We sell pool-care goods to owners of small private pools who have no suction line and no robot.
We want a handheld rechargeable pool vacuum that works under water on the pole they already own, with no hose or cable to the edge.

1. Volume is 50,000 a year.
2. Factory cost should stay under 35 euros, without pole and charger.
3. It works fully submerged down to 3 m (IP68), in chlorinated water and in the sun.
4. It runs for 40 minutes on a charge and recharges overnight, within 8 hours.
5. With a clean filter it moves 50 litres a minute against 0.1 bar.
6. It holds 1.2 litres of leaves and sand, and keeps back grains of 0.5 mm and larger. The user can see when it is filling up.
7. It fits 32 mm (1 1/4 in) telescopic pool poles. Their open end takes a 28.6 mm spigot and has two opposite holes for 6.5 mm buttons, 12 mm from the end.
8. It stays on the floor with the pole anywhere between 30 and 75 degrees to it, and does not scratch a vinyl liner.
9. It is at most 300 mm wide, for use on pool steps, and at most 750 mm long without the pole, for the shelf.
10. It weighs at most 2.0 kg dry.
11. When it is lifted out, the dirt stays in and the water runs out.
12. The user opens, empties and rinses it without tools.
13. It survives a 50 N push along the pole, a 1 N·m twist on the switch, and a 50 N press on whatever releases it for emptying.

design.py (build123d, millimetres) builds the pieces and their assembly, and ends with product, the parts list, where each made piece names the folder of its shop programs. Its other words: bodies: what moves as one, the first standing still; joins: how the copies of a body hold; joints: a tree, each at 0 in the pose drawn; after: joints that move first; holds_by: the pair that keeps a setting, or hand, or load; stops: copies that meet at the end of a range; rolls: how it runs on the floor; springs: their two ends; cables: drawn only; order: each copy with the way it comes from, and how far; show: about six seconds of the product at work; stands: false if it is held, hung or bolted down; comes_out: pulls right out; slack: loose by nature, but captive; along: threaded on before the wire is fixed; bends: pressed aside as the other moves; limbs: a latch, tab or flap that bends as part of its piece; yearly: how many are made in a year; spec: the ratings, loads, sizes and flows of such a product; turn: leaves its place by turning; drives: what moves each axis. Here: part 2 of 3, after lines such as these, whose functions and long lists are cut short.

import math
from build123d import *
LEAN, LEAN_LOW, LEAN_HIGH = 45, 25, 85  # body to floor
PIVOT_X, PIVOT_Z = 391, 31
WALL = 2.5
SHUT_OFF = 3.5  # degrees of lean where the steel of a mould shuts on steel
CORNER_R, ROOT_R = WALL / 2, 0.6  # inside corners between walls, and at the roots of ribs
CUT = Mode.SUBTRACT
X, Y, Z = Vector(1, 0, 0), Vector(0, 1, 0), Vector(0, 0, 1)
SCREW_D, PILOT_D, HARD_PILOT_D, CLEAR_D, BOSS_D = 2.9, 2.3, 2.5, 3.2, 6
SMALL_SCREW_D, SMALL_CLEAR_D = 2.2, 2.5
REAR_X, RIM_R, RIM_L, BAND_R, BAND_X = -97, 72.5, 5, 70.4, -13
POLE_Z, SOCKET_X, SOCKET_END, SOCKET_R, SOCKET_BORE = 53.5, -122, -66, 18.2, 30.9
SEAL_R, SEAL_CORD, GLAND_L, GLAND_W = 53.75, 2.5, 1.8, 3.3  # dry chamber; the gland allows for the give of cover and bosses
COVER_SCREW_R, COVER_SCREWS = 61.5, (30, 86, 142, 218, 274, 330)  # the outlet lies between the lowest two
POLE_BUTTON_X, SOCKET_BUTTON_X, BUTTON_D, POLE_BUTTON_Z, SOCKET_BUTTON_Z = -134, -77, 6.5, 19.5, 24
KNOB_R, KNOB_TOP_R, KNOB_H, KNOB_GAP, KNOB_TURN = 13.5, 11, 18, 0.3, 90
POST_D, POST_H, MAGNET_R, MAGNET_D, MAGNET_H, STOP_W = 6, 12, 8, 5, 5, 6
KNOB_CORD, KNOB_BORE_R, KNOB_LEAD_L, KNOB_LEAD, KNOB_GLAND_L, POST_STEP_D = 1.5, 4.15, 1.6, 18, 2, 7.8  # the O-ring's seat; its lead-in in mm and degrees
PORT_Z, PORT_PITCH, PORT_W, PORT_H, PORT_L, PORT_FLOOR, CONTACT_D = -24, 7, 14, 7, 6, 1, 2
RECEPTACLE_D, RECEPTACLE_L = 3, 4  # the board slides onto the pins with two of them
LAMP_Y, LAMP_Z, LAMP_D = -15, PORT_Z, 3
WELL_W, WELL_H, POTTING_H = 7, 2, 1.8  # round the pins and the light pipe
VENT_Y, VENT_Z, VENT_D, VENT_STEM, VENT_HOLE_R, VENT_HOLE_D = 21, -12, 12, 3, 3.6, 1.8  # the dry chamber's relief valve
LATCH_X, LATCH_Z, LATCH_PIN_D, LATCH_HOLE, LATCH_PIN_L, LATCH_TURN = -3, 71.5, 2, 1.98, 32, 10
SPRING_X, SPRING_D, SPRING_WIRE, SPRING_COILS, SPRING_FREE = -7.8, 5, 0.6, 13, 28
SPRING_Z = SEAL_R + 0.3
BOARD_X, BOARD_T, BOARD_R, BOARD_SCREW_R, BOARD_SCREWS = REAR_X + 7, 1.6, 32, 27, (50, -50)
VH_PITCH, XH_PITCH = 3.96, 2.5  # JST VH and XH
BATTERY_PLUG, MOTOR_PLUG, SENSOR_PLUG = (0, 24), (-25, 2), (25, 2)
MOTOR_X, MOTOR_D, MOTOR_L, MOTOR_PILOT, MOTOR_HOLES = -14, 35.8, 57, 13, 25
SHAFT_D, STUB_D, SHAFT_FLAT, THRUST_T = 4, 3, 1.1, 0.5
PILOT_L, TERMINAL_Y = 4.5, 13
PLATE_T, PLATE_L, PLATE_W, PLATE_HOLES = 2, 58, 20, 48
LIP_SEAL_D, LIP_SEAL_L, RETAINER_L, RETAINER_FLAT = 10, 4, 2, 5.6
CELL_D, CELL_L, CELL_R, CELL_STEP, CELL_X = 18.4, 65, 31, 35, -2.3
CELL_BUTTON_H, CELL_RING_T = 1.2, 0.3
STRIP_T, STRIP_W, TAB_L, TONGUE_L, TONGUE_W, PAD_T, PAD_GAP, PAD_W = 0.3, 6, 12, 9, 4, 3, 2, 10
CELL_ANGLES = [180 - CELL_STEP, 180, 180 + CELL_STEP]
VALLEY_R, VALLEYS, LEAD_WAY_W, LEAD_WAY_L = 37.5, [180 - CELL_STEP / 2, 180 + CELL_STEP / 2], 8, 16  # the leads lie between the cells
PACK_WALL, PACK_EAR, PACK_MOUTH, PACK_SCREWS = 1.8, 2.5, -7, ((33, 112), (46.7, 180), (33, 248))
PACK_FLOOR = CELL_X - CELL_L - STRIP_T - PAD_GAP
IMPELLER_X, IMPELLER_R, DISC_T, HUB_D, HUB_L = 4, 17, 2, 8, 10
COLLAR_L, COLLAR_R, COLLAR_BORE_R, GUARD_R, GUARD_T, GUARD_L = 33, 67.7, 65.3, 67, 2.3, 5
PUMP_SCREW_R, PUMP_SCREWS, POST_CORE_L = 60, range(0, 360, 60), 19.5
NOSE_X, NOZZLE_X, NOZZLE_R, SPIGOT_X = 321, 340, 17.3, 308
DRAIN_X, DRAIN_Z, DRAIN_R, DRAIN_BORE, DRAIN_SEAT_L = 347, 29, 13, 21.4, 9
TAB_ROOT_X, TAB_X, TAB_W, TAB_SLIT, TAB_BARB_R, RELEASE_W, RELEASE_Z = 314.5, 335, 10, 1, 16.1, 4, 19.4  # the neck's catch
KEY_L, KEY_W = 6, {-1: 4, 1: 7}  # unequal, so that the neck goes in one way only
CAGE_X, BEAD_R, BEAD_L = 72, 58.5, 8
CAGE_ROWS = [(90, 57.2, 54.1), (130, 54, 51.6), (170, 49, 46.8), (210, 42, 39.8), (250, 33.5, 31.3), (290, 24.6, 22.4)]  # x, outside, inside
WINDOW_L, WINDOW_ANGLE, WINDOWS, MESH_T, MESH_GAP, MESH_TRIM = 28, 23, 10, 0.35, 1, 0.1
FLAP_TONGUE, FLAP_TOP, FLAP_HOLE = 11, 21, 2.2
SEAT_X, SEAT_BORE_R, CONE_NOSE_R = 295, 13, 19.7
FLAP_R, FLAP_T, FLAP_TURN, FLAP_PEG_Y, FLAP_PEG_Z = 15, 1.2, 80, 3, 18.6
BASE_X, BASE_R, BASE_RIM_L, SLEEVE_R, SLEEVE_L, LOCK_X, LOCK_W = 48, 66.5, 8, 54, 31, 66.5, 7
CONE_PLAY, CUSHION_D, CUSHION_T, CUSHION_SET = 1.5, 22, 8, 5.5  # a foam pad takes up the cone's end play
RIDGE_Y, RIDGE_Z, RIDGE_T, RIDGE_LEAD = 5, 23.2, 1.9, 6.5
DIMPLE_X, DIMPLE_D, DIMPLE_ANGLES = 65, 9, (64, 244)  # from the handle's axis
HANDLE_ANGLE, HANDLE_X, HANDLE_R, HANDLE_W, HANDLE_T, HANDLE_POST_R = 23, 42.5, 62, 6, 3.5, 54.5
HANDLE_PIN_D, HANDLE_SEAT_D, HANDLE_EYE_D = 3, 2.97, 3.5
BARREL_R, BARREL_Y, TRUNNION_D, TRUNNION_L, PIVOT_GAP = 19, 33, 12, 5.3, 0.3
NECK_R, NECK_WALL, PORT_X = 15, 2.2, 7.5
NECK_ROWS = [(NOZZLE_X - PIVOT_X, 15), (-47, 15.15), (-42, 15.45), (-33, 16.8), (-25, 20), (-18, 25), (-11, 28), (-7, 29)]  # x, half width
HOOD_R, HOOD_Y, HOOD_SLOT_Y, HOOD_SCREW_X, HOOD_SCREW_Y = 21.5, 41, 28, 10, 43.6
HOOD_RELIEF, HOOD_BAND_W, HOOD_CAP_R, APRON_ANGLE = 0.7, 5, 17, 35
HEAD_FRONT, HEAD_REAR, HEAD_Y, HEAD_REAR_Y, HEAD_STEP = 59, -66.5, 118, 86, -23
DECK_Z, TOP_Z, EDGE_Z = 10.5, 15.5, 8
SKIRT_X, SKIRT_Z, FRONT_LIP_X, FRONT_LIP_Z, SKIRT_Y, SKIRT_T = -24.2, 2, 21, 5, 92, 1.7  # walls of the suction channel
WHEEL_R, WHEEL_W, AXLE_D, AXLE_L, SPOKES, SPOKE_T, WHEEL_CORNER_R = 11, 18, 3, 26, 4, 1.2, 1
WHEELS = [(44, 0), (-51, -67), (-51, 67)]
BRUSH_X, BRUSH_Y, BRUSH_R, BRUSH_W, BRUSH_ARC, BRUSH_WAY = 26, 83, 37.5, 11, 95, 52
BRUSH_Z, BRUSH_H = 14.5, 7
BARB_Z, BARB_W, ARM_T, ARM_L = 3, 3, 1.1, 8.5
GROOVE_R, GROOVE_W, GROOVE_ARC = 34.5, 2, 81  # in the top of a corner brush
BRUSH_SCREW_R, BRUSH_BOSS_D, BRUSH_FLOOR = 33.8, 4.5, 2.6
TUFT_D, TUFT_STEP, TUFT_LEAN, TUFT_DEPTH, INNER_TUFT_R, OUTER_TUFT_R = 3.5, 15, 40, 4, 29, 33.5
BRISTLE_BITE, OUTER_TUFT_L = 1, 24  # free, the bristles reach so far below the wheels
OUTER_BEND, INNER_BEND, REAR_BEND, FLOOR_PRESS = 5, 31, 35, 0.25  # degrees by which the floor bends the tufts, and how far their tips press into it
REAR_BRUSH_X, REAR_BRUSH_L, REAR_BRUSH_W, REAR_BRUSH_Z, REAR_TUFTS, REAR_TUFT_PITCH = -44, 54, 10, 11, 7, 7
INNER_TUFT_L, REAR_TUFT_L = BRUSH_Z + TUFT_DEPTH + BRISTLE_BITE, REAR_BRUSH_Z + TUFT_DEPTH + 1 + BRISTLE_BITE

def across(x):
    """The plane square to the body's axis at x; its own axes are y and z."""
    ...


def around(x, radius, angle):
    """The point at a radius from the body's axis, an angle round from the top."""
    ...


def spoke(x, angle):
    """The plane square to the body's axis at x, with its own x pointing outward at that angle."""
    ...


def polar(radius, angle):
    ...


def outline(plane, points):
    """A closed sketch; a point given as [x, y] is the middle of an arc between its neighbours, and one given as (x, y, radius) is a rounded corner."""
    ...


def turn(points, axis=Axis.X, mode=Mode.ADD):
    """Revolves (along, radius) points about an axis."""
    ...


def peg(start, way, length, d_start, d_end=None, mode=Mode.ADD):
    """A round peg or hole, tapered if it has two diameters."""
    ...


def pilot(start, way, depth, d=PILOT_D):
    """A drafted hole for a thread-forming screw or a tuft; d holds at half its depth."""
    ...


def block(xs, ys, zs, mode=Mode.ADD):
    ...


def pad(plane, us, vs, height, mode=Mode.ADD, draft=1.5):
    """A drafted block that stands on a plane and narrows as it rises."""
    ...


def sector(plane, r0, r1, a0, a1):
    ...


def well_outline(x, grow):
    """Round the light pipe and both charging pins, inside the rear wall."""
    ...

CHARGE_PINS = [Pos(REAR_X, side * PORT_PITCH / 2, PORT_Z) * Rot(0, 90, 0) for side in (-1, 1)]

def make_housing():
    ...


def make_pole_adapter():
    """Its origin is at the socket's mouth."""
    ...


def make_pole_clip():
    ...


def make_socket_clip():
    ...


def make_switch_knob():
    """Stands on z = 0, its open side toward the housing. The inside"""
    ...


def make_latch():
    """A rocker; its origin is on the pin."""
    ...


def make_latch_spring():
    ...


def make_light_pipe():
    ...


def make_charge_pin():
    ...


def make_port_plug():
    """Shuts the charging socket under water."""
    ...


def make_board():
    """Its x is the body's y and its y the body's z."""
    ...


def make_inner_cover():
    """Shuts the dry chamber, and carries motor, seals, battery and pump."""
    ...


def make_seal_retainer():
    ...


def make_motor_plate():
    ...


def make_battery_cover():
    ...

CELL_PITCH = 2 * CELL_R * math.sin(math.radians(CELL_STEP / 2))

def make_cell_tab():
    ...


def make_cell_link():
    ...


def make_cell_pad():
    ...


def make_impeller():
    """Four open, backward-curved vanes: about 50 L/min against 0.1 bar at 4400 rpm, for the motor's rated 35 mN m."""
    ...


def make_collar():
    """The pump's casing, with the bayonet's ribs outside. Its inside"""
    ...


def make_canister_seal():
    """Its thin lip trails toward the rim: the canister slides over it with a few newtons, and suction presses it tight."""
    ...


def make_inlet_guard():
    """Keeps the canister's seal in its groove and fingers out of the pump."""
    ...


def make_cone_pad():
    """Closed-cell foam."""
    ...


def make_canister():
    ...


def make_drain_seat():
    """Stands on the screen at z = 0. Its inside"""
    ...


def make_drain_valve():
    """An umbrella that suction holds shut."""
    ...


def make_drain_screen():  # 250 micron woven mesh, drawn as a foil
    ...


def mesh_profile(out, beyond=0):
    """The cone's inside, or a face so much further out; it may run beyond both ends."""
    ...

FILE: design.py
def mesh_half(trim=0, grow=0):
    """Half of the cone; the gap between the two lies under a rib."""
    with BuildPart() as mesh:
        turn(mesh_profile(-grow / 3, trim) + mesh_profile(MESH_T + grow, trim)[::-1])
        split(bisect_by=Plane.XY.offset(MESH_GAP / 2 - trim))
    return mesh.part


def mesh_room(grow=0):
    """Both halves, with the tolerance of their trimmed edges."""
    return [mesh_half(MESH_TRIM, grow).rotate(Axis.X, angle) for angle in (0, 180)]


def make_mesh_half():  # 250 micron woven mesh, drawn as a foil
    return mesh_half()


RIDGE_TIP = NOSE_X - WALL - 0.7


def ridge_hollow():
    """Between the two ridges on the cone's nozzle."""
    def plan(z, grow):
        y = RIDGE_Y - RIDGE_T + grow
        return outline(Plane.XY.offset(z), [(SEAT_X + 2 - grow, -y), (RIDGE_TIP - RIDGE_LEAD - 0.8, -y), (RIDGE_TIP - 3 + grow, -0.4 - grow), (RIDGE_TIP - 3 + grow, 0.4 + grow),
                                            (RIDGE_TIP - RIDGE_LEAD - 0.8, y), (SEAT_X + 2 - grow, y)])
    with BuildPart() as hollow:
        loft([plan(CONE_NOSE_R - 2, 0), plan(100, 1.4)], ruled=True)
    return hollow.part


def make_filter_cage():
    nose_r, hoops = CAGE_ROWS[-1][1], []
    for (x0, r0, _), (x1, r1, _) in zip(CAGE_ROWS, CAGE_ROWS[1:]):
        hoops += [(x0 + 3, r0 + (r1 - r0) * 3 / (x1 - x0) + 0.5), (x0 + 4.5, r0 + (r1 - r0) * 4.5 / (x1 - x0)),
                  (x1 - 4.5, r1 + (r0 - r1) * 4.5 / (x1 - x0)), (x1 - 3, r1 + (r0 - r1) * 3 / (x1 - x0) + 0.5)]
    nose = NOSE_X - WALL - 0.2
    with BuildPart() as cage:
        turn([(CAGE_X, SLEEVE_R + 0.8), (CAGE_X, BEAD_R - 1.5), (CAGE_X + 2, BEAD_R), (CAGE_X + BEAD_L, BEAD_R), (CAGE_X + BEAD_L + 1.5, BEAD_R - 1.2), *hoops[1:],
              (SEAT_X + 2, nose_r - 0.6), (SEAT_X + 2.3, CONE_NOSE_R + 0.3), (nose, CONE_NOSE_R), (nose, NOZZLE_R + 0.5), (nose - 1, NOZZLE_R + 0.2), (SEAT_X + 2.3, NOZZLE_R - 0.1),
              (SEAT_X + 2.3, SEAT_BORE_R), (SEAT_X, SEAT_BORE_R), (SEAT_X, nose_r - 2.6), *mesh_profile(0, MESH_TRIM)[::-1], (CAGE_X + 0.6, SLEEVE_R + 0.35)])
        add(mesh_room(), mode=CUT)
        # Windows flare outward, so that four slides can leave them
        for (x0, _, r0), (x1, _, r1) in zip(CAGE_ROWS, CAGE_ROWS[1:]):
            margin, sections = (x1 - x0 - WINDOW_L) / 2, []
            for x in (x0 + margin, x1 - margin):
                r = r0 + (r1 - r0) * (x - x0) / (x1 - x0) + MESH_T
                foot, (y, z) = polar(r - 1.5, 90 - WINDOW_ANGLE / 2), polar(r + 0.15, 90 - WINDOW_ANGLE / 2)
                half = [foot, (y, z), (y + 4, z + 5)]
                sections.append(outline(across(x), half + [(-u, v) for u, v in half[::-1]]))
            window = loft(sections, ruled=True, mode=Mode.PRIVATE)
            add([window.rotate(Axis.X, 360 / WINDOWS * k) for k in range(WINDOWS)], mode=CUT)
        # Two ribbed hooks of the twist lock; a bump on each tapered arm keeps the lug in
        with BuildPart(mode=Mode.PRIVATE) as hook:
            turn([(CAGE_X - 10, SLEEVE_R + 0.6), (CAGE_X - 10, SLEEVE_R + 2.6), (CAGE_X + 0.7, SLEEVE_R + 2.8), (CAGE_X + 0.7, SLEEVE_R + 0.45)])
            slot, w = LOCK_X - 0.1, LOCK_W / 2 + 0.15
            extrude(outline(Plane.XY, [(CAGE_X + 1, -18), (CAGE_X - 10, -17), (CAGE_X - 10, -w), (slot - 2, w + 4), (slot - 0.2, w + 4),
                                       (slot + 0.6, w + 1.8), (slot, w), (slot, -w), (CAGE_X + 1, -w)]), 70, mode=Mode.INTERSECT)
            for y in (-5.6, -8.8, -12, -15.2):
                z = math.sqrt((SLEEVE_R + 2.7) ** 2 - y * y)
                pad(Plane.XY.offset(z - 1), (CAGE_X - 8, CAGE_X + 3), (y - 0.8, y + 0.8), 1.9, draft=5)
        add([hook.part, hook.part.rotate(Axis.X, 180)])
        # Two ridges key the nozzle under the drain
        with BuildPart(mode=Mode.PRIVATE) as ridges:
            loft([outline(across(x), [(-y, CONE_NOSE_R - 1.3), (y, CONE_NOSE_R - 1.3), (y, z), (-y, z)])
                  for x, y, z in ((SEAT_X + 2, RIDGE_Y, RIDGE_Z), (RIDGE_TIP - RIDGE_LEAD, RIDGE_Y - 0.2, RIDGE_Z - 0.2), (RIDGE_TIP, 0.6, RIDGE_Z - 0.3))], ruled=True)
            add(ridge_hollow(), mode=CUT)
        add(ridges.part)
        for side in (-1, 1):
            turn([(0, 0), (0, 1.2), (FLAP_T + 0.1, 1.2), (FLAP_T + 0.4, 1.42), (FLAP_T + 1.8, 0.8), (FLAP_T + 1.8, 0)], Axis((SEAT_X, side * FLAP_PEG_Y, FLAP_PEG_Z), -X))
    return cage.part


def make_inlet_flap():
    """Lies against its seat at x = 0 and bends in its tongue."""
    with BuildPart() as flap:
        with BuildSketch(across(0)):
            Circle(FLAP_R)
            with Locations((0, FLAP_TOP / 2)):
                RectangleRounded(FLAP_TONGUE, FLAP_TOP, 2)
            with Locations((-FLAP_PEG_Y, FLAP_PEG_Z), (FLAP_PEG_Y, FLAP_PEG_Z)):
                Circle(FLAP_HOLE / 2, mode=CUT)
        extrude(amount=-FLAP_T)
    return flap.part


def lock_plane(half):
    """Its y points to a lug of the twist lock, which stands at the top or the bottom of the body."""
    return spoke(0, half - HANDLE_ANGLE - 90)


def lug_shadow():
    """The way by which the mould reaches the back of each lug."""
    ways, length = [], LOCK_X - BASE_X
    for half in (0, 180):
        with BuildPart() as way:
            loft([outline(lock_plane(half).offset(x), [(-LOCK_W / 2 - s, inner), (LOCK_W / 2 + s, inner), (LOCK_W / 2 + s, SLEEVE_R + 3.2 + s), (-LOCK_W / 2 - s, SLEEVE_R + 3.2 + s)])
                  for x, inner, s in ((0, SLEEVE_R - 0.5, 0.2 + length * math.tan(math.radians(SHUT_OFF))), (length, SLEEVE_R - 0.27, 0.2))], ruled=True)
        ways.append(way.part)
    return ways


def base_dish(wall):
    """The middle of the cone's base stands out to the foam pad."""
    face, r = COLLAR_L + GUARD_T + CUSHION_SET - BASE_X, CUSHION_D / 2
    with BuildPart() as dish:
        turn([(face + wall, 0), (face + wall, r - 0.7 * wall), (wall, r + 3 - 0.7 * wall), (wall, 0)])
    return dish.part


def make_cone_base():
    """Shuts the cone; the handle's axis is its z, and its rear face is at x = 0."""
    handle, foot = HANDLE_X - BASE_X, COLLAR_L + GUARD_T + CONE_PLAY - BASE_X
    with BuildPart() as base:
        turn([(0, 0), (0, BASE_R), (BASE_RIM_L - 0.6, BASE_R - 0.1), (BASE_RIM_L, BASE_R - 0.7), (BASE_RIM_L, BASE_R - 2), (2, BASE_R - 2.2),
              (2, SLEEVE_R + 0.25), (SLEEVE_L - 1, SLEEVE_R - 0.1), (SLEEVE_L, SLEEVE_R - 0.8), (SLEEVE_L, SLEEVE_R - 1.8), (2, SLEEVE_R - 2.15), (2, 0)])
        add(base_dish(0))
        add(base_dish(2), mode=CUT)
        for k in range(6):  # ways for the filtered water
            extrude(sector(across(0), SLEEVE_R + 1.8, BASE_R - 3.6, 60 * k - 21, 60 * k + 21), 2, mode=CUT)
        add(lug_shadow(), mode=CUT)
        for half in (0, 180):
            pad(lock_plane(half).offset(LOCK_X - BASE_X), (-LOCK_W / 2, LOCK_W / 2), (SLEEVE_R - 1, SLEEVE_R + 2.8), CAGE_X - LOCK_X - 0.2, draft=1)
        for angle in DIMPLE_ANGLES:  # their rims slope, so that a slide can leave them aslant
            peg(around(DIMPLE_X - BASE_X, SLEEVE_R - 0.9, angle), around(0, 1, angle), 2, DIMPLE_D - 1.4, DIMPLE_D + 1.4, CUT)
        # Four posts stand just clear of the inlet guard and keep the cone from tilting; two of them carry the handle
        for side in (1, -1):
            pad(across(0), (-4.5, 4.5), (side * (HANDLE_POST_R - 2), side * (HANDLE_POST_R + 2)), foot, draft=0.7)
            peg((handle, 0, side * (HANDLE_POST_R - 3)), Z * side, 6, HANDLE_SEAT_D, mode=CUT)
            pad(across(0), (side * (HANDLE_POST_R - 3), side * (HANDLE_POST_R - 1)), (-5, 5), foot, draft=0.7)
    return base.part


def make_cone_handle():
    """A bail that swings about z; folded, it lies toward -y."""
    inner, outer, w = HANDLE_R - HANDLE_T / 2, HANDLE_R + HANDLE_T / 2, HANDLE_W / 2
    with BuildPart() as handle:
        revolve(outline(Plane.XZ, [(-w, inner + 0.6), (0, inner), (w, inner + 0.6), (w, outer - 0.6), (1, outer), (-1, outer), (-w, outer - 0.6)]), Axis.X, 180)
        for side in (1, -1):
            peg((0, 0, side * (HANDLE_POST_R + 2.3)), Z * side, outer - HANDLE_POST_R - 2.3, HANDLE_W + 1)
            peg((0, 0, side * HANDLE_POST_R), Z * side, 12, HANDLE_EYE_D, mode=CUT)
    return handle.part


HANDLE_PIN_L = HANDLE_R + HANDLE_T / 2 + 0.2 - (HANDLE_POST_R - 2.5)
HANDLE_PIN_PROFILE = [(-HANDLE_PIN_L, 0), (-HANDLE_PIN_L, HANDLE_PIN_D / 2 - 0.3), (0.6 - HANDLE_PIN_L, HANDLE_PIN_D / 2), (0, HANDLE_PIN_D / 2), (0, 2.7), (0.5, 2.7), (1.1, 1.8), (1.1, 0)]


def make_handle_pin():
    with BuildPart() as pin:
        turn(HANDLE_PIN_PROFILE, Axis.Z)
    return pin.part


def neck_flare(wall):
    """The neck widens toward the barrel; inside it also opens a little in height."""
    with BuildPart() as flare:
        for x, half in NECK_ROWS:
            with BuildSketch(across(x)):
                Ellipse(half - wall, NECK_R - wall * (1 - 0.006 * (x - NECK_ROWS[0][0])))
        loft()
    return flare.part


NECK_END = SPIGOT_X + 2.7 - PIVOT_X


def neck_bore(mode=Mode.ADD):
    bore = 2 * (NECK_R - NECK_WALL)
    peg((NECK_END, 0, 0), X, NECK_ROWS[0][0] - NECK_END, bore + 0.2, bore - 0.5, mode)


def make_neck():
    """Its origin is on the pivot."""
    end, shoulder, root, hook = NECK_END, NOZZLE_X - PIVOT_X, TAB_ROOT_X - PIVOT_X, TAB_X - PIVOT_X - 0.2
    tip = shoulder - TAB_SLIT - 0.3
    with BuildPart() as neck:
        add(neck_flare(0))
        peg((0, -BARREL_Y, 0), Y, 2 * BARREL_Y, 2 * BARREL_R)
        fillet(edges().filter_by(lambda e: e.geom_type == GeomType.BSPLINE and e.bounding_box().min.X > -BARREL_R - 1), NECK_WALL / 2)
        turn([(end, 0), (end, NECK_R - 0.9), (end + 1, NECK_R - 0.3), (shoulder, NECK_R), (shoulder, 0)])
        # Trunnions, port and keys
        for side in (-1, 1):
            turn([(BARREL_Y - 1, 0), (BARREL_Y - 1, TRUNNION_D), (BARREL_Y, TRUNNION_D), (BARREL_Y, TRUNNION_D / 2, 0.5), (BARREL_Y + TRUNNION_L - 0.5, TRUNNION_D / 2 - 0.06),
                  (BARREL_Y + TRUNNION_L, TRUNNION_D / 2 - 0.5), (BARREL_Y + TRUNNION_L, 4.1), (BARREL_Y, 4, NECK_WALL / 2), (BARREL_Y, 0)], Axis((0, 0, 0), Y * side))
        add(neck_flare(NECK_WALL), mode=CUT)
        neck_bore(CUT)
        add(barrel_room(), mode=CUT)
        for side in (-1, 1):
            pad(across(shoulder), (side * (NECK_R - 1), side * (NOZZLE_R - 0.1)), (-KEY_W[side] / 2, KEY_W[side] / 2), -KEY_L, draft=1)
        # The catch is rooted at the spigot's end, so a pull on the head presses it outward, into its window
        for side in (-1, 1):
            block((root, tip), (side * TAB_W / 2, side * (TAB_W / 2 + TAB_SLIT)), (-20, -10), CUT)
        block((tip, tip + TAB_SLIT), (-TAB_W / 2 - TAB_SLIT, TAB_W / 2 + TAB_SLIT), (-20, -10), CUT)
        with BuildPart(mode=Mode.PRIVATE) as barb:
            turn([(hook - 5.5, NECK_R - 1), (hook - 5.5, NECK_R - 0.3), (hook - 1.3, TAB_BARB_R), (hook, TAB_BARB_R), (hook, NECK_R - 1)])
            block((root, tip), (0.2 - TAB_W / 2, TAB_W / 2 - 0.2), (-20, 0), Mode.INTERSECT)
        add(barb.part)
        pad(Plane.XY.offset(1 - NECK_R), (hook - 3.5, tip - 0.1), (-RELEASE_W / 2, RELEASE_W / 2), NECK_R - 1 - RELEASE_Z)
    return neck.part


def barrel_room():
    """The hollow of the barrel with its port, which opens away from the neck."""
    r, room_y = BARREL_R - NECK_WALL, BARREL_Y - NECK_WALL
    with BuildPart() as room:
        x, z = polar(r, 110)
        extrude(outline(Plane.XZ, [(x, z), [-r, 0], (x, -z), (PORT_X, -z - 0.25), (PORT_X, z + 0.25)]), 40, both=True)
        ends = outline(Plane.XY, [(-20, 0.5 - room_y), (25, -room_y - 0.1), (25, room_y + 0.1), (-20, room_y - 0.5)])
        extrude(ends, 20, both=True, mode=Mode.INTERSECT)
        fillet(edges().filter_by(lambda e: abs(e.center().Y) > room_y - 1 and e.center().X < PORT_X - 1), NECK_WALL / 2)
        add(split(extrude(ends, 20, both=True, mode=Mode.PRIVATE), across(PORT_X), mode=Mode.PRIVATE))
    return room.part


def vault(x, y, z, radius, half_width, low, mode=Mode.ADD, draft=1.5, corner=0):
    """A round-topped housing about an axis along y, with drafted legs and ends, whose edges may be rounded; half_width holds at the axis."""
    lean = math.tan(math.radians(draft))
    foot, top = (z - low) * lean, (radius + 1) * lean
    with BuildPart() as body:
        extrude(outline(Plane.XZ.offset(-y), [(x + radius + foot, low), (x + radius, z), [x, z + radius], (x - radius, z), (x - radius - foot, low)]), half_width + 2, both=True)
        extrude(outline(across(x), [(y - half_width - foot, low), (y + half_width + foot, low), (y + half_width - top, z + radius + 1), (y - half_width + top, z + radius + 1)]),
                radius + 2, both=True, mode=Mode.INTERSECT)
        if corner:
            fillet(edges().filter_by(lambda e: abs(e.center().Y - y) > half_width / 2 and e.center().Z > low + 0.1), corner)
    add(body.part, mode=mode)


def hood_slot():
    """The way of the neck through the hood, from the floor to its highest lean. Its sides lean for the mould"""
    along, side = Vector(*polar(1, 180 - LEAN_HIGH)), Vector(*polar(NECK_R, 90 - LEAN_HIGH))
    low, high = side + along * 5, side + along * 30
    with BuildPart() as slot:
        extrude(outline(Plane.XZ, [(-26, TOP_Z), (0, TOP_Z), (0, PIVOT_Z), (low.X, PIVOT_Z + low.Y), (high.X, PIVOT_Z + high.Y), (-23, PIVOT_Z + high.Y)]), HOOD_Y, both=True)
        pad(Plane.XY.offset(TOP_Z), (-30, 30), (-HOOD_SLOT_Y - 0.3, HOOD_SLOT_Y + 0.3), 50, Mode.INTERSECT, SHUT_OFF)
    return slot.part


HOOD_SCREWS = [(i * HOOD_SCREW_X, j * HOOD_SCREW_Y) for i in (-1, 1) for j in (-1, 1)]


def make_hood():
    """Holds the barrel in the head; it stands as on the head."""
    rib = BARREL_Y + PIVOT_GAP
    with BuildPart() as hood:
        vault(0, 0, PIVOT_Z, HOOD_R, HOOD_Y, TOP_Z)
        # A band round each end, a round cap on it, and an apron that starts at a seam and flares onto the head
        r, seam = HOOD_R + HOOD_RELIEF, Vector(*polar(1, APRON_ANGLE))
        for side in (-1, 1):
            vault(0, side * (HOOD_Y - HOOD_BAND_W / 2 - 0.6), PIVOT_Z, r + 0.3, HOOD_BAND_W / 2, TOP_Z)
        vault(0, 0, PIVOT_Z, HOOD_CAP_R, HOOD_Y + HOOD_RELIEF, TOP_Z)
        extrude(outline(Plane.XZ, [(HOOD_R - 1, TOP_Z), (HOOD_R + 4, TOP_Z), (HOOD_R + 4, TOP_Z + 1), [r + 1.1, TOP_Z + 3], (r + 0.2, TOP_Z + 7), (r, PIVOT_Z),
                                   [polar(r, APRON_ANGLE / 2)[0], PIVOT_Z + polar(r, APRON_ANGLE / 2)[1]], (r * seam.X, PIVOT_Z + r * seam.Y),
                                   ((HOOD_R - 1) * seam.X, PIVOT_Z + (HOOD_R - 1) * seam.Y)]), HOOD_Y - 1.5, both=True)
        for x, y in HOOD_SCREWS:
            peg((x, y, TOP_Z), Z, 10.5, BOSS_D + 1, BOSS_D + 0.4)
        vault(0, 0, PIVOT_Z, BARREL_R + PIVOT_GAP, HOOD_Y - 2.2, TOP_Z, CUT)
        add(hood_slot(), mode=CUT)
        # Upper halves of the trunnion seats
        for side in (-1, 1):
            with BuildPart(mode=Mode.PRIVATE) as seat:
                pad(Plane.XY.offset(PIVOT_Z + HOOD_R), (-10.3, 10.3), (side * (rib - 0.2), side * (rib + 2.4)), -HOOD_R, draft=0.6)
                peg((0, -50, PIVOT_Z), Y, 100, 2 * HOOD_R - 2, mode=Mode.INTERSECT)
                peg((0, -50, PIVOT_Z), Y, 100, TRUNNION_D + PIVOT_GAP, mode=CUT)
            add(seat.part)
        for x, y in HOOD_SCREWS:
            pilot((x, y, TOP_Z), Z, 8.5, HARD_PILOT_D)
    return hood.part


def head_profile(drop):
    """The top of the head's arched plate along x, or a face so much lower."""
    foot, crown = (HEAD_STEP - 2 + drop * 0.7, DECK_Z - drop), (HEAD_STEP + drop * 0.7, TOP_Z - drop)
    step = [foot, (*crown, CORNER_R)] if drop else [(*foot, CORNER_R), crown]  # the hollow corner of each face is rounded
    return [(HEAD_REAR - 20, DECK_Z - drop), *step, (25, TOP_Z - drop),
            [42, TOP_Z - 2.6 - drop], (HEAD_FRONT + 1, EDGE_Z - drop), (HEAD_FRONT + 20, EDGE_Z - drop)]


def under_head(drop):
    return outline(Plane.XZ, [*head_profile(drop), (HEAD_FRONT + 20, -30), (HEAD_REAR - 20, -30)])


def brush_plane(side, z):
    """Centred on a corner brush's arc, with x toward its middle."""
    return Plane((BRUSH_X, side * BRUSH_Y, z), x_dir=(*polar(1, side * BRUSH_WAY), 0), z_dir=Z)


def brush_pocket(side, r0, r1, grow, low, high, mode=Mode.ADD, corner=0):
    """A drafted piece of a ring round a corner brush; grow lengthens it at both ends, and corner rounds its upper inner edge."""
    def ring(z):
        lean = (high - z) * 0.02
        half = BRUSH_ARC / 2 + math.degrees((grow + lean) / (BRUSH_R - BRUSH_W))
        return sector(brush_plane(side, z), r0 - lean, r1 + lean, -half, half)
    with BuildPart() as pocket:
        loft([ring(low), ring(high)], ruled=True)
        if corner:
            fillet(edges().sort_by_distance(brush_plane(side, high).from_local_coords((r0, 0, 0)))[0], corner)
    add(pocket.part, mode=mode)


def corner_windows(side):
    """Open the roof at both ends of a corner brush, and leave ledges for its barbs."""
    inner, middle = BRUSH_R - BRUSH_W, brush_plane(side, BRUSH_Z + BARB_Z + 8)
    with BuildPart() as windows:
        for end in (-1, 1):
            pad(Plane(middle.origin, x_dir=middle.x_dir.rotate(Axis.Z, end * BRUSH_ARC / 2), z_dir=Z), (inner - 0.3, inner + BARB_W + 1.55), (-end * 0.95, end * 5.35), -8, draft=SHUT_OFF)
    return windows.part


def rear_windows():
    with BuildPart() as windows:
        for side in (-1, 1):
            pad(Plane.XY.offset(REAR_BRUSH_Z + BARB_Z + 8), (REAR_BRUSH_X - side * (REAR_BRUSH_W / 2 + 0.3), REAR_BRUSH_X - side * (REAR_BRUSH_W / 2 - BARB_W - 1.55)),
                (side * (REAR_BRUSH_L / 2 - 0.95), side * (REAR_BRUSH_L / 2 + 5.35)), -8, draft=SHUT_OFF)
    return windows.part


# The face on which the neck lies at its lowest lean, as (x, z).
LIP_NEAR, LIP_FAR = (Vector(*polar(NECK_R, 270 - LEAN_LOW)) + Vector(*polar(s, 180 - LEAN_LOW)) + Vector(0, PIVOT_Z) for s in (12.2, 16.3))


def make_head_shell():
    """Stands as on the floor."""
    roof, rear_roof, rib = BRUSH_Z + BRUSH_H, REAR_BRUSH_Z + BRUSH_H, BARREL_Y + PIVOT_GAP
    inner = BRUSH_R - BRUSH_W - 0.2
    half = [(HEAD_FRONT, BRUSH_Y - 3), (BRUSH_X + 14, BRUSH_Y + 14), (BRUSH_X - 4, HEAD_Y), (HEAD_STEP - 5, HEAD_Y), (HEAD_REAR, HEAD_REAR_Y)]
    with BuildPart() as shell:
        with BuildSketch():
            Polygon(*half, *[(x, -y) for x, y in half[::-1]], align=None)
            fillet(vertices().filter_by(lambda v: v.X < 0), 4)
        extrude(amount=TOP_Z)
        extrude(under_head(0), HEAD_Y + 5, both=True, mode=Mode.INTERSECT)
        for x, y in WHEELS:
            vault(x, y, WHEEL_R, WHEEL_R + 3.4, WHEEL_W / 2 + 2.9, 4)
            vault(x, y, WHEEL_R, AXLE_D / 2 + 2, AXLE_L / 2 + 2, 4)
        for side in (-1, 1):
            brush_pocket(side, inner - 2, BRUSH_R - 1.3, 2.2, 4, roof + 2)
        pad(Plane.XY.offset(DECK_Z - 1), (REAR_BRUSH_X - REAR_BRUSH_W / 2 - 2.4, REAR_BRUSH_X + REAR_BRUSH_W / 2 + 2.4), (-REAR_BRUSH_L / 2 - 2.4, REAR_BRUSH_L / 2 + 2.4),
            rear_roof + 3 - DECK_Z, draft=1)
        fillet(edges().filter_by_position(Axis.Z, DECK_Z - 0.1, DECK_Z + 0.1).filter_by(lambda e: abs(e.center().X - REAR_BRUSH_X) < REAR_BRUSH_W and abs(e.center().Y) < REAR_BRUSH_L / 2 + 4), CORNER_R)
        extrude(under_head(WALL), HEAD_Y + 10, both=True, mode=CUT)
        # A skirt behind the mouth and a lip before it lead the suction along the floor to both ends
        for x, top, low in ((SKIRT_X, DECK_Z - WALL, SKIRT_Z), (FRONT_LIP_X, TOP_Z - WALL, FRONT_LIP_Z)):
            pad(Plane.XY.offset(top), (x - SKIRT_T / 2, x + SKIRT_T / 2), (-SKIRT_Y, SKIRT_Y), low - top, draft=1)
            roots = edges(Select.LAST).filter_by(Axis.Y).filter_by_position(Axis.Z, top - 0.1, top + 0.1).filter_by_position(Axis.X, x - SKIRT_T, x + SKIRT_T).sort_by(Axis.X)
            fillet(roots[:1] if x == SKIRT_X else roots, ROOT_R)  # the skirt's front runs on into the step
        # Wheel wells with the snap slots of the axles
        for x, y in WHEELS:
            vault(x, y, WHEEL_R, WHEEL_R + 1.2, WHEEL_W / 2 + 0.7, 4, CUT, corner=CORNER_R)
            r = AXLE_D / 2
            extrude(outline(Plane.XZ.offset(-y), [(x + r + 0.4, 4), (x + r + 0.4, WHEEL_R - 2.4), (x + r - 0.15, WHEEL_R - 1.5), (x + r - 0.15, WHEEL_R - 0.8), [x, WHEEL_R + r + 0.02],
                                                  (x - r + 0.15, WHEEL_R - 0.8), (x - r + 0.15, WHEEL_R - 1.5), (x - r - 0.4, WHEEL_R - 2.4), (x - r - 0.4, 4)]), AXLE_L / 2 + 0.2, both=True, mode=CUT)
        # Brush pockets, with a ledge at each end for the barbs; a tongue locates a corner brush, and a screw holds up its rim
        for side in (-1, 1):
            brush_pocket(side, inner, BRUSH_R + 8, 0.15, 3, roof, CUT, CORNER_R)
            extrude(sector(brush_plane(side, roof), GROOVE_R - GROOVE_W / 2 + 0.2, GROOVE_R + GROOVE_W / 2 - 0.3, 2 - GROOVE_ARC / 2, GROOVE_ARC / 2 - 2), -2.5)
            seat = brush_plane(side, BRUSH_Z).from_local_coords((BRUSH_SCREW_R, 0, BRUSH_FLOOR))
            peg(seat, Z, BRUSH_H - BRUSH_FLOOR, BRUSH_BOSS_D - 0.1, BRUSH_BOSS_D)
            pilot(seat, Z, 5, 1.85)
        pad(Plane.XY.offset(4), (REAR_BRUSH_X - REAR_BRUSH_W / 2 - 0.4, REAR_BRUSH_X + REAR_BRUSH_W / 2 + 0.4), (-REAR_BRUSH_L / 2 - 0.4, REAR_BRUSH_L / 2 + 0.4), rear_roof - 4, CUT, draft=1)
        fillet(edges(Select.LAST).filter_by(Axis.Y).filter_by_position(Axis.Z, rear_roof - 0.1, rear_roof + 0.1), CORNER_R)
        # Room for the vestige of the rear brush's gate, either way round
        pad(Plane.XY.offset(4), (REAR_BRUSH_X - REAR_BRUSH_W / 2 - 0.95, REAR_BRUSH_X + REAR_BRUSH_W / 2 + 0.95), (-6, 6), rear_roof - 5, CUT, draft=1)
        add([corner_windows(-1), corner_windows(1), rear_windows()], mode=CUT)
        # Suction mouth, the lip that seals the barrel and stops the neck, cradles and screw holes
        near, far = LIP_NEAR, LIP_FAR
        with BuildPart(mode=Mode.PRIVATE) as lip:
            extrude(outline(Plane.XZ, [(far.X - 0.2, TOP_Z - 1), (far.X, far.Y), (near.X, near.Y), (near.X + 0.8, near.Y - 1.6), (far.X + 2.4, near.Y - 3), (far.X + 2.2, TOP_Z - 1)]), HOOD_Y, both=True)
            pad(Plane.XY.offset(TOP_Z - 1), (-30, 0), (-HOOD_SLOT_Y, HOOD_SLOT_Y), 12, Mode.INTERSECT, SHUT_OFF)
        add(lip.part)
        pad(Plane.XY.offset(TOP_Z - WALL - 1), (far.X + 2.2, BARREL_R), (-rib, rib), WALL + 1, CUT, draft=0.6)
        for side in (-1, 1):
            pad(Plane.XY.offset(TOP_Z), (-10.2, 10.2), (side * rib, side * (rib + 2.8)), PIVOT_Z - TOP_Z, draft=0.6)
            fillet(edges().sort_by_distance((0, side * (rib + 2.8), TOP_Z))[0], CORNER_R)
        peg((0, -40, PIVOT_Z), Y, 80, TRUNNION_D + PIVOT_GAP, mode=CUT)
        for x, y in HOOD_SCREWS:
            peg((x, y, TOP_Z), -Z, WALL, CLEAR_D, mode=CUT)
    return shell.part


def make_wheel():
    w, bore = WHEEL_W / 2, AXLE_D / 2 + 0.1
    half = [(w - 1, WHEEL_R - 1.9), (w, WHEEL_R - 1.85), (w, WHEEL_R - 1), (w - 0.8, WHEEL_R - 0.15)]
    hub = [(w + 0.3, bore + 0.1), (w + 0.3, 3.15), (w - 1, 3.2)]
    def between_spokes(z, inset):
        with BuildSketch(Plane.XY.offset(z)) as sketch:
            Circle(WHEEL_R - 1.95 - inset)
            Circle(3.25 + inset, mode=CUT)
            with PolarLocations(0, SPOKES):
                Rectangle(WHEEL_R, SPOKE_T + 2 * inset, align=(Align.MIN, Align.CENTER), mode=CUT)
            fillet(vertices(), WHEEL_CORNER_R + 0.3)
        return sketch.sketch.faces().sort_by_distance((WHEEL_R, WHEEL_R, z))[0]
    with BuildPart() as pocket:
        loft([between_spokes(1, 0.14), between_spokes(w - 1, 0)], ruled=True)
        fillet(faces().sort_by(Axis.Z)[0].edges(), WHEEL_CORNER_R)
    with BuildPart() as wheel:
        turn([(0, bore), *hub, *half, (0, WHEEL_R), *[(-z, r) for z, r in (hub + half)[::-1]]], Axis.Z)
        with PolarLocations(0, SPOKES):
            add([pocket.part, pocket.part.rotate(Axis.X, 180)], mode=CUT)
    return wheel.part

def snap_arm(corner, out, along):
    """A slit frees an arm on a brush's end from its corner on; the arm's barb stands out, with a ramp to lead it in."""
    slit = Plane(corner + Z * BARB_Z, x_dir=out, z_dir=out.cross(along))
    for height in (BRUSH_H, -BRUSH_H):
        loft([outline(slit.offset(h), [(-ARM_T + s, -2), (-ARM_T + s, ARM_L + s), (-ARM_T - 1 - s, ARM_L + s), (-ARM_T - 1 - s, -2)]) for h, s in ((0, 0), (height, 0.08))], ruled=True, mode=CUT)
    side = Plane(corner + along * (BARB_W / 2 + 0.4), x_dir=out, z_dir=out.cross(Z))
    extrude(outline(side, [(-0.5, BARB_Z), (0.75, BARB_Z), (0.75, BARB_Z + 0.8), (0, BARB_Z + 3.2), (-0.5, BARB_Z + 3.2)]), BARB_W / 2, both=True)


INNER_TUFTS = [(Vector(*polar(INNER_TUFT_R, TUFT_STEP * k), 0), -Z) for k in range(-2, 3)]
OUTER_TUFTS = [(Vector(*polar(OUTER_TUFT_R, TUFT_STEP * (k + 0.5)), 0),
                Vector(*polar(math.sin(math.radians(TUFT_LEAN)), TUFT_STEP * (k + 0.5)), -math.cos(math.radians(TUFT_LEAN)))) for k in range(-3, 3)]
REAR_TUFT_PLACES = [Vector(0, REAR_TUFT_PITCH * (k - (REAR_TUFTS - 1) / 2), 0) for k in range(REAR_TUFTS)]


def corner_brush_blank():
    inner = BRUSH_R - BRUSH_W
    with BuildPart() as brush:
        rings = [sector(Plane.XY.offset(z), inner + s, BRUSH_R - s, -BRUSH_ARC / 2 + 2 * s, BRUSH_ARC / 2 - 2 * s) for z, s in ((0, 0.05), (BARB_Z, 0), (BRUSH_H, 0.08))]
        loft(rings, ruled=True)
        fillet(edges().sort_by_distance((inner, 0, BRUSH_H))[0], CORNER_R)  # as the corner of its pocket
        for end in (-1, 1):
            along = X.rotate(Axis.Z, end * BRUSH_ARC / 2)
            snap_arm(along * inner, along.rotate(Axis.Z, end * 90), along)
        for mouth, way in INNER_TUFTS:
            pilot(mouth, -way, TUFT_DEPTH, TUFT_D + 0.02)
        # Groove for the shell's tongue, and the seat of its screw boss
        peg((BRUSH_SCREW_R, 0, BRUSH_FLOOR), Z, BRUSH_H - BRUSH_FLOOR, BRUSH_BOSS_D + 0.3, BRUSH_BOSS_D + 0.5, CUT)
        peg((BRUSH_SCREW_R, 0, 0), Z, BRUSH_FLOOR, SMALL_CLEAR_D, mode=CUT)
        loft([sector(Plane.XY.offset(z), GROOVE_R - GROOVE_W / 2 + s, GROOVE_R + GROOVE_W / 2 - s, -GROOVE_ARC / 2, GROOVE_ARC / 2) for z, s in ((3.6, 0.1), (BRUSH_H, 0))], ruled=True, mode=CUT)
    return brush.part


def make_corner_brush():
    """The block of a curved brush, about the centre of its arc."""
    with BuildPart() as brush:
        add(corner_brush_blank())
        for mouth, way in OUTER_TUFTS:
            peg(mouth + way * 3, -way, TUFT_DEPTH + 3, TUFT_D, mode=CUT)
    return brush.part


def make_rear_brush():
    w, l = REAR_BRUSH_W / 2, REAR_BRUSH_L / 2
    with BuildPart() as brush:
        for height in (-BARB_Z, BRUSH_H - BARB_Z):
            pad(Plane.XY.offset(BARB_Z), (-w, w), (-l, l), height, draft=1)
        fillet(edges().group_by(Axis.Z)[-1].filter_by(lambda e: e.length > l), CORNER_R)  # as the corners of its pocket
        for end in (-1, 1):
            snap_arm(Vector(-end * w, end * l, 0), Y * end, X * end)
        for place in REAR_TUFT_PLACES:
            pilot(place, Z, TUFT_DEPTH + 1, TUFT_D + 0.02)
    return brush.part


# Bought parts

def make_tapping_screw(d, length):
    with BuildPart() as screw:
        turn([(-length, 0), (-length, 0.1 * d), (0.8 * d - length, d / 2), (0, d / 2), (0, 0.95 * d), (0.48 * d, 0.95 * d), (0.83 * d, 0.62 * d), (0.83 * d, 0)], Axis.Z)
        for a, b in ((0.5, 0.12), (0.12, 0.5)):
            block((-a * d, a * d), (-b * d, b * d), (0.35 * d, d), CUT)
    return screw.part


def make_motor_screw():
    """It has a thread-locking patch."""
    with BuildPart() as screw:
        turn([(-6, 0), (-6, 1.15), (-5.6, 1.5), (0, 1.5), (0, 2.8), (1.1, 2.8), (2.4, 1.6), (2.4, 0)], Axis.Z)
        for a, b in ((1.4, 0.35), (0.35, 1.4)):
            block((-a, a), (-b, b), (1, 3), CUT)
    return screw.part


def make_ring(bore, outside, height):
    with BuildPart() as ring:
        turn([(0, bore / 2), (0, outside / 2), (height, outside / 2), (height, bore / 2)], Axis.Z)
    return ring.part


def make_pin(d, length, chamfer_l):
    with BuildPart() as pin:
        r = d / 2
        turn([(0, 0), (0, r - chamfer_l), (chamfer_l, r), (length - chamfer_l, r), (length, r - chamfer_l), (length, 0)], Axis.Z)
    return pin.part


def make_o_ring(bore, cord):
    with BuildPart() as ring:
        Torus((bore + cord) / 2, cord / 2)
    return ring.part


def make_locknut():
    """Draws the hub against the washer on the shaft's shoulder."""
    with BuildPart() as nut:
        with BuildSketch():
            RegularPolygon(2.75, 6, major_radius=False)
        extrude(amount=2.4)
        peg((0, 0, 2.4), Z, 1.6, 5.2, 4.4)
        peg((0, 0, 0), Z, 4, 3, mode=CUT)
    return nut.part


def make_cell():
    with BuildPart() as cell:
        r, shoulder = CELL_D / 2, CELL_L - CELL_BUTTON_H
        turn([(0, 0), (0, r - 0.4), (0.5, r), (shoulder - 0.5, r), (shoulder, r - 0.4), (shoulder, 3.3), (CELL_L, 3.3), (CELL_L, 0)], Axis.Z)
    return cell.part


def make_relief_valve():
    """An umbrella on the rear wall at z = 0: the pool presses it shut, and gas from a cell lifts it."""
    r, stem = VENT_D / 2, VENT_STEM / 2
    with BuildPart() as valve:
        turn([(-WALL - 2, 0), (-WALL - 2, stem - 0.4), (-WALL - 0.6, stem + 0.5), (-WALL, stem + 0.5), (-WALL, stem), (0.7, stem), (0.7, stem + 1.5),
              (-0.25, r - 0.8), (-0.25, r), (0.9, r), (2.2, stem + 1), (2.2, 0)], Axis.Z)
    return valve.part


def make_potting():
    """Poured round the charging pins and the light pipe."""
    with BuildPart() as resin:
        extrude(well_outline(REAR_X + WALL, 0), POTTING_H)
        for y, d in ((-PORT_PITCH / 2, CONTACT_D), (PORT_PITCH / 2, CONTACT_D), (LAMP_Y, LAMP_D - 0.06)):
            peg((REAR_X + WALL, y, PORT_Z), X, POTTING_H, d, mode=CUT)
    return resin.part


def make_lip_seal():
    with BuildPart() as seal:
        r, lip = LIP_SEAL_D / 2 + 0.1, SHAFT_D / 2
        turn([(0, lip + 0.5), (0, r - 0.3), (0.4, r), (LIP_SEAL_L, r), (LIP_SEAL_L, r - 1), (1.2, r - 1), (1.2, lip + 1.2), (3.3, lip + 0.9), (3.3, lip + 0.3), (2.8, lip - 0.12), (2.2, lip - 0.12)], Axis.Z)
    return seal.part


def make_motor():
    """Can, magnets and end bell; the front face is at z = 0."""
    r, bearing = MOTOR_D / 2, SHAFT_D / 2 + 0.02
    with BuildPart() as motor:
        turn([(PILOT_L, bearing), (PILOT_L, MOTOR_PILOT / 2 - 0.5), (PILOT_L - 0.5, MOTOR_PILOT / 2), (0, MOTOR_PILOT / 2), (0, r - 1), (-1, r), (-MOTOR_L, r), (-MOTOR_L, 6.5),
              (-MOTOR_L - 4, 6), (-MOTOR_L - 4, bearing), (3 - MOTOR_L, bearing), (3 - MOTOR_L, r - 1.2), (-42, r - 1.2), (-42, 12.2), (-7, 12.2), (-7, 7), (-2, 7), (-2, bearing)], Axis.Z)
        for side in (-1, 1):
            peg((side * MOTOR_HOLES / 2, 0, 0), -Z, 5.5, 3, mode=CUT)
            block((side * (TERMINAL_Y - 0.3), side * (TERMINAL_Y + 0.3)), (-2.3, 2.3), (-MOTOR_L - 7, -MOTOR_L))
    return motor.part


HUB_Z = IMPELLER_X - MOTOR_X
SHAFT_L = HUB_Z + HUB_L + 6


def make_motor_rotor():
    """Armature, commutator and shaft; beyond a shoulder this has a flat and an M3 end."""
    r, stub, shoulder = SHAFT_D / 2, STUB_D / 2, HUB_Z - THRUST_T
    with BuildPart() as rotor:
        turn([(SHAFT_L, 0), (SHAFT_L, stub - 0.3), (SHAFT_L - 0.3, stub), (shoulder, stub), (shoulder, r), (-2.1, r), (-2.1, 3), (-5, 3), (-5, 6), (-9, 6), (-9, 11.7),
              (-40, 11.7), (-44, 8), (-44, 4), (3.1 - MOTOR_L, 4), (3.1 - MOTOR_L, r), (-MOTOR_L - 4.5, r), (-MOTOR_L - 4.5, 0)], Axis.Z)
        block((SHAFT_FLAT, 3), (-2, 2), (HUB_Z, SHAFT_L), CUT)
    return rotor.part


def make_receptacle():
    with BuildPart() as receptacle:
        r, bore = RECEPTACLE_D / 2, CONTACT_D / 2 - 0.01
        turn([(-RECEPTACLE_L, bore + 0.3), (-RECEPTACLE_L, r), (0, r), (0, r + 0.3), (0.5, r + 0.3), (0.5, bore), (1 - RECEPTACLE_L, bore)], Axis.Z)
    return receptacle.part


VH_BASE, VH_PLUG_H, XH_BASE, XH_PLUG_H = 3.2, 13.3, 2.05, 7.75  # JST's heights, mated 16.5 and 9.8


def poles_of(poles, pitch, z):
    return [((k - (poles - 1) / 2) * pitch, 0, z) for k in range(poles)]


def make_vh_socket(poles):
    """A board header with its posts and the wall that keys and latches the plug."""
    with BuildPart() as socket:
        w = poles * VH_PITCH / 2
        block((-w, w), (-4.8, 3.7), (0, VH_BASE))
        block((1 - w, w - 1), (2.1, 3.7), (0, 9.4))
        for post in poles_of(poles, VH_PITCH, -3.7):
            peg(post, Z, 14.6, 1.14)
    return socket.part


def make_vh_plug(poles):
    with BuildPart() as plug:
        w = poles * VH_PITCH / 2
        block((-w, w), (-4.5, 2), (0, VH_PLUG_H))
        block((-2, 2), (2, 6), (6.5, 8))
        block((-2, 2), (4.6, 6), (2, VH_PLUG_H))
        for post in poles_of(poles, VH_PITCH, 0):
            peg(post, Z, 8.2, 1.14, mode=CUT)
    return plug.part


def make_xh_socket():
    with BuildPart() as socket:
        block((-3.7, 3.7), (-3.4, 2.35), (0, 7))
        block((-2.9, 2.9), (-2.65, 1.6), (XH_BASE, 7), CUT)
        for post in poles_of(2, XH_PITCH, -3.4):
            peg(post, Z, 9.4, 0.64)
    return socket.part


def make_xh_plug():
    with BuildPart() as plug:
        block((-2.85, 2.85), (-2.6, 1.5), (0, XH_PLUG_H))
        block((-3.65, 3.65), (-2.6, 1.5), (XH_PLUG_H - 0.9, XH_PLUG_H))
        for post in poles_of(2, XH_PITCH, 0):
            peg(post, Z, 4.5, 0.64, mode=CUT)
    return plug.part


def make_tuft(length, depth, bend, height, lean=0):
    """A bundle of nylon bristles, from its root at z = 0; both ends of its flat wire staple bite into the hole's wall.
    It is straight when free. Here it stands on the floor, that height below its block, which bends it toward y."""
    down = Z.rotate(Axis.X, lean)
    with BuildPart() as tuft:
        peg((0, 0, 0), Z, depth, TUFT_D + 0.15)
        revolve(tuft.faces().sort_by(Axis.Z)[-1], Axis((0, (length - depth) / math.radians(bend), depth), -X), bend)
        split(bisect_by=Plane(Z * depth + down * (height + FLOOR_PRESS), z_dir=-down))
        block((-0.15, 0.15), (-TUFT_D / 2 - 0.3, TUFT_D / 2 + 0.3), (0.3, 1.6))
    return tuft.part


# Places
BODY = Pos(0, 0, PIVOT_Z) * Rot(0, LEAN, 0) * Pos(-PIVOT_X, 0, 0)
FORWARD, BACKWARD, SIDEWAYS = Rot(0, 90, 0), Rot(0, -90, 0), Rot(-90, 0, 0)
BASE = BODY * Pos(BASE_X, 0, 0) * Rot(HANDLE_ANGLE, 0, 0)
HANDLE = BODY * Pos(HANDLE_X, 0, 0) * Rot(HANDLE_ANGLE, 0, 0)
BRUSHES = [brush_plane(side, BRUSH_Z).location for side in (-1, 1)]
REAR_BRUSH = Pos(REAR_BRUSH_X, 0, REAR_BRUSH_Z)
CELL_REAR, MOTOR_REAR = CELL_X - CELL_L, MOTOR_X - MOTOR_L
CELLS = [BODY * Pos(around(CELL_X if k == 1 else CELL_REAR, CELL_R, angle)) * (BACKWARD if k == 1 else FORWARD) for k, angle in enumerate(CELL_ANGLES)]
LINK_R = CELL_R * math.cos(math.radians(CELL_STEP / 2))
SENSOR_X, SENSOR_D, SENSOR_L, SENSOR_ANGLE = -52, 3, 8, VALLEYS[1]
SENSOR_R = LINK_R + math.sqrt((CELL_D + SENSOR_D) ** 2 - CELL_PITCH ** 2) / 2
BOARD_TOP = BOARD_X + BOARD_T


def on_board(place, x=BOARD_TOP):
    return BODY * across(x).location * Pos(*place)


def on_cell(x, radius, angle, valley):
    """Lays a strip on the cells' ends, from a point, with its tongue toward a valley between them."""
    start = around(x, radius, angle)
    return BODY * Plane(start, x_dir=X.cross(around(x, VALLEY_R, valley) - start), z_dir=X).location


def world(*point):
    return [round(v, 3) for v in (BODY * Pos(*point)).position]


def heading(*way):
    return [round(v, 5) for v in Vector(*way).normalized().rotate(Axis.Y, LEAN)]


if __name__ == "__main__":
    long_screw, screw, small_screw, motor_screw = make_tapping_screw(SCREW_D, 13), make_tapping_screw(SCREW_D, 9.5), make_tapping_screw(SMALL_SCREW_D, 6.5), make_motor_screw()
    wheel, axle, corner_brush, mesh = make_wheel(), make_pin(AXLE_D, AXLE_L, 0.3), make_corner_brush(), make_mesh_half()
    cell, cell_ring, cell_tab, cell_link, cell_pad = make_cell(), make_ring(8, CELL_D - 0.4, CELL_RING_T), make_cell_tab(), make_cell_link(), make_cell_pad()
    lip_seal, charge_pin, receptacle, handle_pin = make_lip_seal(), make_charge_pin(), make_receptacle(), make_handle_pin()
    long_tuft, tuft = make_tuft(OUTER_TUFT_L, TUFT_DEPTH, OUTER_BEND, BRUSH_Z, TUFT_LEAN), make_tuft(INNER_TUFT_L, TUFT_DEPTH, INNER_BEND, BRUSH_Z)
    short_tuft = make_tuft(REAR_TUFT_L, TUFT_DEPTH + 1, REAR_BEND, REAR_BRUSH_Z)
    assembly = Compound(children=[
        Pos(0, 0, 0) * make_head_shell(),  # Head shell-1
        Pos(0, 0, 0) * make_hood(),  # Hood-1
        *[Pos(x, y, TOP_Z - WALL) * Rot(180, 0, 0) * screw for x, y in HOOD_SCREWS],  # Hood screw
        *[Pos(x, y, WHEEL_R) * SIDEWAYS * wheel for x, y in WHEELS],  # Wheel
        *[Pos(x, y - AXLE_L / 2, WHEEL_R) * SIDEWAYS * axle for x, y in WHEELS],  # Axle
        *[place * corner_brush for place in BRUSHES],  # Corner brush
        *[place * Pos(BRUSH_SCREW_R, 0, 0) * Rot(180, 0, 0) * small_screw for place in BRUSHES],  # Brush screw
        *[place * Plane(mouth - way * TUFT_DEPTH, x_dir=Z.cross(mouth), z_dir=way).location * long_tuft for place in BRUSHES for mouth, way in OUTER_TUFTS],  # Outer tuft
        *[place * Plane(mouth - way * TUFT_DEPTH, x_dir=mouth.cross(Z), z_dir=way).location * tuft for place in BRUSHES for mouth, way in INNER_TUFTS],  # Inner tuft
        REAR_BRUSH * make_rear_brush(),  # Rear brush-1
        *[REAR_BRUSH * Pos(place + Z * (TUFT_DEPTH + 1)) * Rot(180, 0, 90) * short_tuft for place in REAR_TUFT_PLACES],  # Rear tuft
        BODY * Pos(PIVOT_X, 0, 0) * make_neck(),  # Neck-1
        BODY * make_canister(),  # Canister-1
        BODY * Pos(DRAIN_X - DRAIN_SEAT_L - MESH_T, 0, DRAIN_Z) * FORWARD * make_drain_screen(),  # Drain screen-1
        BODY * across(DRAIN_X - DRAIN_SEAT_L).location * Pos(0, DRAIN_Z, 0) * make_drain_seat(),  # Drain seat-1
        BODY * Pos(DRAIN_X - DRAIN_SEAT_L + 5.5, 0, DRAIN_Z) * FORWARD * make_drain_valve(),  # Drain valve-1
        BODY * make_filter_cage(),  # Filter cage-1
        *[BODY * Rot(angle, 0, 0) * mesh for angle in (0, 180)],  # Mesh half
        BODY * Pos(SEAT_X, 0, 0) * make_inlet_flap(),  # Inlet flap-1
        BASE * make_cone_base(),  # Cone base-1
        HANDLE * make_cone_handle(),  # Cone handle-1
        *[HANDLE * Rot(angle, 0, 0) * Pos(0, 0, HANDLE_R + HANDLE_T / 2 + 0.2) * handle_pin for angle in (0, 180)],  # Handle pin
        BODY * make_housing(),  # Housing-1
        BODY * Pos(SOCKET_X, 0, POLE_Z) * make_pole_adapter(),  # Pole adapter-1
        BODY * Pos(POLE_BUTTON_X, 0, POLE_Z) * make_pole_clip(),  # Pole clip-1
        BODY * Pos(SOCKET_BUTTON_X, 0, POLE_Z) * make_socket_clip(),  # Socket clip-1
        BODY * Pos(LATCH_X, 0, LATCH_Z) * make_latch(),  # Latch-1
        BODY * Pos(LATCH_X, -LATCH_PIN_L / 2, LATCH_Z) * SIDEWAYS * make_pin(LATCH_PIN_D, LATCH_PIN_L, 0.2),  # Latch pin-1
        BODY * Pos(SPRING_X, 0, SPRING_Z) * make_latch_spring(),  # Latch spring-1
        BODY * Pos(REAR_X - KNOB_GAP, 0, 0) * BACKWARD * make_switch_knob(),  # Switch knob-1
        BODY * Pos(REAR_X - KNOB_GAP, 0, MAGNET_R) * BACKWARD * make_pin(MAGNET_D, MAGNET_H, 0.15),  # Magnet-1
        BODY * Pos(REAR_X - KNOB_GAP - KNOB_LEAD_L - KNOB_GLAND_L / 2, 0, 0) * BACKWARD * make_o_ring(POST_D - 0.2, KNOB_CORD),  # Knob O-ring-1
        BODY * Pos(REAR_X - POST_H, 0, 0) * BACKWARD * make_ring(3.2, 9, 0.8),  # Knob washer-1
        BODY * Pos(REAR_X - POST_H - 0.8, 0, 0) * BACKWARD * screw,  # Knob screw-1
        BODY * Pos(REAR_X, LAMP_Y, LAMP_Z) * FORWARD * make_light_pipe(),  # Light pipe-1
        *[BODY * place * charge_pin for place in CHARGE_PINS],  # Charge pin
        BODY * make_potting(),  # Potting-1
        BODY * Pos(REAR_X, VENT_Y, VENT_Z) * BACKWARD * make_relief_valve(),  # Relief valve-1
        BODY * Pos(REAR_X, 0, 0) * make_port_plug(),  # Port plug-1
        on_board((0, 0), BOARD_X) * make_board(),  # Board-1
        *[BODY * Pos(around(BOARD_TOP, BOARD_SCREW_R, angle)) * FORWARD * small_screw for angle in BOARD_SCREWS],  # Board screw
        *[on_board((side * PORT_PITCH / 2, PORT_Z)) * receptacle for side in (-1, 1)],  # Pin receptacle
        on_board(BATTERY_PLUG) * make_vh_socket(4),  # Battery socket-1
        on_board(BATTERY_PLUG, BOARD_TOP + VH_BASE) * make_vh_plug(4),  # Battery plug-1
        on_board(MOTOR_PLUG) * make_vh_socket(2),  # Motor socket-1
        on_board(MOTOR_PLUG, BOARD_TOP + VH_BASE) * make_vh_plug(2),  # Motor plug-1
        on_board(SENSOR_PLUG) * make_xh_socket(),  # Thermistor socket-1
        on_board(SENSOR_PLUG, BOARD_TOP + XH_BASE) * make_xh_plug(),  # Thermistor plug-1
        BODY * make_inner_cover(),  # Inner cover-1
        BODY * Pos(-GLAND_L / 2, 0, 0) * FORWARD * make_o_ring(2 * SEAL_R - GLAND_W, SEAL_CORD),  # Cover O-ring-1
        *[BODY * Pos(around(WALL, COVER_SCREW_R, angle)) * FORWARD * long_screw for angle in COVER_SCREWS],  # Cover screw
        *[BODY * Pos(0.5 - k * LIP_SEAL_L, 0, 0) * FORWARD * lip_seal for k in (1, 2)],  # Shaft seal
        BODY * Pos(MOTOR_X + PILOT_L, 0, 0) * FORWARD * make_seal_retainer(),  # Seal retainer-1
        BODY * across(MOTOR_X).location * make_motor(),  # Motor-1
        BODY * across(MOTOR_X).location * make_motor_rotor(),  # Motor rotor-1
        BODY * across(MOTOR_X).location * make_motor_plate(),  # Motor plate-1
        *[BODY * Pos(MOTOR_X + PLATE_T, side * MOTOR_HOLES / 2, 0) * FORWARD * motor_screw for side in (-1, 1)],  # Motor screw
        *[BODY * Pos(MOTOR_X, side * PLATE_HOLES / 2, 0) * BACKWARD * screw for side in (-1, 1)],  # Plate screw
        *[place * cell for place in CELLS],  # Cell
        *[place * Pos(0, 0, CELL_L - CELL_BUTTON_H) * cell_ring for place in CELLS],  # Cell ring
        *[on_cell(x, CELL_R, angle, valley) * cell_tab for x, angle, valley in zip((CELL_REAR - STRIP_T, CELL_X), CELL_ANGLES[::2], VALLEYS)],  # Cell tab
        *[on_cell(x, LINK_R, valley, valley) * cell_link for x, valley in zip((CELL_X, CELL_REAR - STRIP_T), VALLEYS)],  # Cell link
        *[BODY * across(x).location * cell_pad for x in (-PAD_T, PACK_FLOOR)],  # Cell pad
        BODY * Pos(around(SENSOR_X, SENSOR_R, SENSOR_ANGLE)) * FORWARD * make_pin(SENSOR_D, SENSOR_L, 0.6),  # Thermistor-1
        BODY * make_battery_cover(),  # Battery cover-1
        *[BODY * Pos(around(PACK_MOUTH - PACK_EAR, radius, angle)) * BACKWARD * screw for radius, angle in PACK_SCREWS],  # Battery screw
        BODY * across(IMPELLER_X - THRUST_T).location * make_ring(3.2, 7, THRUST_T),  # Thrust washer-1
        BODY * across(IMPELLER_X).location * make_impeller(),  # Impeller-1
        BODY * Pos(IMPELLER_X + HUB_L, 0, 0) * FORWARD * make_locknut(),  # Impeller nut-1
        BODY * make_collar(),  # Collar-1
        BODY * make_canister_seal(),  # Canister seal-1
        BODY * across(COLLAR_L).location * make_inlet_guard(),  # Inlet guard-1
        BODY * across(COLLAR_L + GUARD_T).location * make_cone_pad(),  # Cone pad-1
        *[BODY * Pos(around(COLLAR_L + GUARD_T, PUMP_SCREW_R, angle)) * FORWARD * long_screw for angle in PUMP_SCREWS],  # Pump screw
    ])


def copies(name, count):
    return [f"{name}-{k + 1}" for k in range(count)]


def made(name, material, finish, **more):
    return {name: {"folder": name.lower().replace(" ", "_"), "material": material, "finish": finish, **more}}
